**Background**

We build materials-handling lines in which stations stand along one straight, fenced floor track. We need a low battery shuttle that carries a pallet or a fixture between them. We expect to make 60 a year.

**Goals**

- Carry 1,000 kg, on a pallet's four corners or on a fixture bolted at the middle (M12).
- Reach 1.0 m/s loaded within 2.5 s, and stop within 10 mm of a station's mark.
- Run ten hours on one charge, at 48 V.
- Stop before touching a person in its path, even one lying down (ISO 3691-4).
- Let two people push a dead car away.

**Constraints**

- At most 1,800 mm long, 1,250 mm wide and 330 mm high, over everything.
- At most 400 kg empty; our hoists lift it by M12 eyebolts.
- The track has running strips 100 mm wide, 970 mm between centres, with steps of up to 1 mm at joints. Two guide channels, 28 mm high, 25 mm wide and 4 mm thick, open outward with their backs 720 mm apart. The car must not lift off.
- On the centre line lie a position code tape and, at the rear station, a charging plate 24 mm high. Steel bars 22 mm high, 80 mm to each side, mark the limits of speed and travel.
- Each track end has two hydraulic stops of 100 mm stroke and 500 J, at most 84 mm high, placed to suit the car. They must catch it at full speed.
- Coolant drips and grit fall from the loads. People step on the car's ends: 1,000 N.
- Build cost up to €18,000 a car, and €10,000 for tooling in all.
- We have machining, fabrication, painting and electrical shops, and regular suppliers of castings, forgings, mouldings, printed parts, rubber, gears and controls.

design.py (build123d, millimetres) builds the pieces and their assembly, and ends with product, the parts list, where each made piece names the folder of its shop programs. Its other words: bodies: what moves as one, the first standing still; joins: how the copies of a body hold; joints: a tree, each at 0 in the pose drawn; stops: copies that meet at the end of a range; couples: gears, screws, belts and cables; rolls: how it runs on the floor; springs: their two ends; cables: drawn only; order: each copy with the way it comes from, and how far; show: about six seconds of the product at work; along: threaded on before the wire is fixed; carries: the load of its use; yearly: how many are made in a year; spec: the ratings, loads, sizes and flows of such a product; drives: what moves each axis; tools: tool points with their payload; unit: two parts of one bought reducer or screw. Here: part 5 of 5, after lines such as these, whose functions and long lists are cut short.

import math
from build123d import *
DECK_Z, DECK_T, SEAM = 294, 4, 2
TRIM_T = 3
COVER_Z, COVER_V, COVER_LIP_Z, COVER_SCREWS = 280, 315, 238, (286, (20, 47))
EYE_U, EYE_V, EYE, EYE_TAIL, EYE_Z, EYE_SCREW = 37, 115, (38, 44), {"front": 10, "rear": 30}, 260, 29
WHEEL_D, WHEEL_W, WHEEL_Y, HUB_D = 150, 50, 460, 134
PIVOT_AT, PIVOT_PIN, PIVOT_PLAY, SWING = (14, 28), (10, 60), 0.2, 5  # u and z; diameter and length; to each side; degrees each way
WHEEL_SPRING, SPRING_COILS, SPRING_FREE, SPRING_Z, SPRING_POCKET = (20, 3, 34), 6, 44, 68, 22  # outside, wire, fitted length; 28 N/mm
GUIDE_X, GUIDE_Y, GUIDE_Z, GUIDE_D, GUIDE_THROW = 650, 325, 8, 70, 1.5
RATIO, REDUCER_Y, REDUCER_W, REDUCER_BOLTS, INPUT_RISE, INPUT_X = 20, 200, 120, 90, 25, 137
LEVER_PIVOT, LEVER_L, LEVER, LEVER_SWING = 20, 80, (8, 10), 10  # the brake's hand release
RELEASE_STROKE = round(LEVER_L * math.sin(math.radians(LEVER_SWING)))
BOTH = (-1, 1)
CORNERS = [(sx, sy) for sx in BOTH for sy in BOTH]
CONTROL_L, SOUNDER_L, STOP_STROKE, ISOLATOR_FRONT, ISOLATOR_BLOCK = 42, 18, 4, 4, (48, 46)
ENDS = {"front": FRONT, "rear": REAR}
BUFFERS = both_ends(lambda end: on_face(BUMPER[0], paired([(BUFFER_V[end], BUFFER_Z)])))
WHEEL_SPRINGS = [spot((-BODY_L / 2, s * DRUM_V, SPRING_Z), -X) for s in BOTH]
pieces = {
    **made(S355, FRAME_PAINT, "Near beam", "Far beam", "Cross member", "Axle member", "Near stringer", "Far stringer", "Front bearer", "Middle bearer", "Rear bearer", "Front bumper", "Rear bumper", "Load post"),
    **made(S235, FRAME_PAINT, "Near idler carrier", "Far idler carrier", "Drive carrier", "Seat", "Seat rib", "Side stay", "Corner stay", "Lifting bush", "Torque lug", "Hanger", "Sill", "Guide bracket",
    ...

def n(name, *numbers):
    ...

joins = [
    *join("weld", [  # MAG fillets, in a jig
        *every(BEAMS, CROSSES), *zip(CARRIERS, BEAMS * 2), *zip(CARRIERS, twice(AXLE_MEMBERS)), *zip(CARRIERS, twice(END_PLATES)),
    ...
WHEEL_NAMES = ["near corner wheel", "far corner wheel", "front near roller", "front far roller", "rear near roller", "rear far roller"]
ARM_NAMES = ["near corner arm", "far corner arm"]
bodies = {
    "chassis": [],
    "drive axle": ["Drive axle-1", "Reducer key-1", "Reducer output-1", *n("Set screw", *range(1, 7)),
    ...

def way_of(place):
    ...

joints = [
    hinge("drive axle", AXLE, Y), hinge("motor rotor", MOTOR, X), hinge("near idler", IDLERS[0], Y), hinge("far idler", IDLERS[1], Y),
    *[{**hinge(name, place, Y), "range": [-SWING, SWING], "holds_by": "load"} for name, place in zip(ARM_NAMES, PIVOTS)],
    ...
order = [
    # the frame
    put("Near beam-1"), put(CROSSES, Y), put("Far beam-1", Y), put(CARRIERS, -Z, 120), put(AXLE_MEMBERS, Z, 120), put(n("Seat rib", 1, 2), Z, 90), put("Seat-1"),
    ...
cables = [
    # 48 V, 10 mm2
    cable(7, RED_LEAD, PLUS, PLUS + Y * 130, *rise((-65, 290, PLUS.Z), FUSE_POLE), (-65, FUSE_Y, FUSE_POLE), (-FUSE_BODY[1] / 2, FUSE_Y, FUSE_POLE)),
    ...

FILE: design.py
def run(mm, seconds):
    """The car goes to a station."""
    turns = math.degrees(2 * mm / GUIDE_D)
    return {"move": {"drive axle": math.degrees(2 * mm / WHEEL_D), **{name: -sy * turns for name, (_, sy) in zip(WHEEL_NAMES[2:], CORNERS)}}, "seconds": seconds}


PAYLOAD = 1000
OVERRUN = 6000  # N on each buffer when two hydraulic stops take 893 J in 100 of stroke: under 1 g
STEP = 1000  # N of a foot on an end cover
product = {
    "name": "Straight rail shuttle",
    "yearly": 60,
    "pieces": pieces, "bodies": bodies, "joins": joins, "joints": joints, "order": order, "cables": cables,
    "stops": [*[{"joint": name, "at": at, "between": [f"Stop button-{k}", f"Stop switch-{k}"]} for k, name in ((1, "front stop"), (2, "rear stop")) for at in (-STOP_STROKE, 0)],
              *[{"joint": "release knob", "at": at, "between": ["Release knob-1", "Release guide-1"]} for at in (0, RELEASE_STROKE)],
              *[{"joint": "brake lever", "at": at, "between": ["Brake lever-1", "Motor brake-1"]} for at in (0, LEVER_SWING)],
              *[{"joint": name, "at": s * SWING, "between": [f"Wheel bracket-{k}", "Front plate-1"]} for k, name in enumerate(ARM_NAMES, 1) for s in BOTH]],
    "springs": [{"copy": f"Wheel spring-{k}", "from": ["chassis", list(place.position)], "to": [name, list((place * Pos(0, 0, WHEEL_SPRING[2])).position)]}
                for k, (name, place) in enumerate(zip(ARM_NAMES, WHEEL_SPRINGS), 1)],
    "couples": [{"follows": "motor rotor", "drive": "drive axle", "ratio": RATIO, "between": ["Reducer input-1", "Reducer output-1"], "unit": True},
                {"follows": "brake lever", "drive": "release knob", "ratio": LEVER_SWING / RELEASE_STROKE, "cable": True}],
    # 3.2 N m x 20 x 0.94 = 60 N m, a pull of 800 N, and twice that for seconds; 3000 rpm gives 1.18 m/s, of which the drive's safe speed limit allows 1.05
    "drives": [{"joint": "drive axle", "by": ["Motor stator-1", "Motor rotor-1"], "rated": 60, "peak": 120, "speed": 900, "brake": True}],
    "rolls": {"along": [1, 0, 0], "driven_by": "drive axle", "wheels": [
        ["drive axle", "Drive tread-1", "Drive tread-2"], ["near idler", "Idler tread-1"], ["far idler", "Idler tread-2"],
        ["near corner wheel", "Corner tread-1"], ["far corner wheel", "Corner tread-2"]]},
    "tools": [{"on": "Centre plate-1", "at": [0, 0, DECK_Z + TRIM_T], "payload_kg": PAYLOAD}],
    "carries": [{"on": ["Centre plate-1", *n("Load pad", 1, 2, 3, 4)], "newtons": PAYLOAD * 9.81}],
    "show": [{"light": True, "seconds": 0.5}, run(900, 2.2), run(-600, 2.6), run(0, 1.4), {"move": {"front stop": -STOP_STROKE}, "seconds": 0.4}],
    "spec": {"size": [1624, 1109, 297], "grams": 300000, "volts": 48, "run_hours": 10,
             "loads": [{"on": f"Buffer-{k}", "newtons": OVERRUN, "way": [-c for c in way_of(place)]} for k, place in enumerate(BUFFERS, 1)]
             + [{"on": f"{end.capitalize()} cover-1", "newtons": STEP, "way": [0, 0, -1], "at": list((place * Pos(EYE_U, -2 * EYE_V, COVER_Z)).position)} for end, place in ENDS.items()],
             "mates": [["Centre plate-1", "M12"], ["Lifting bush-1", "M12"]]},
}
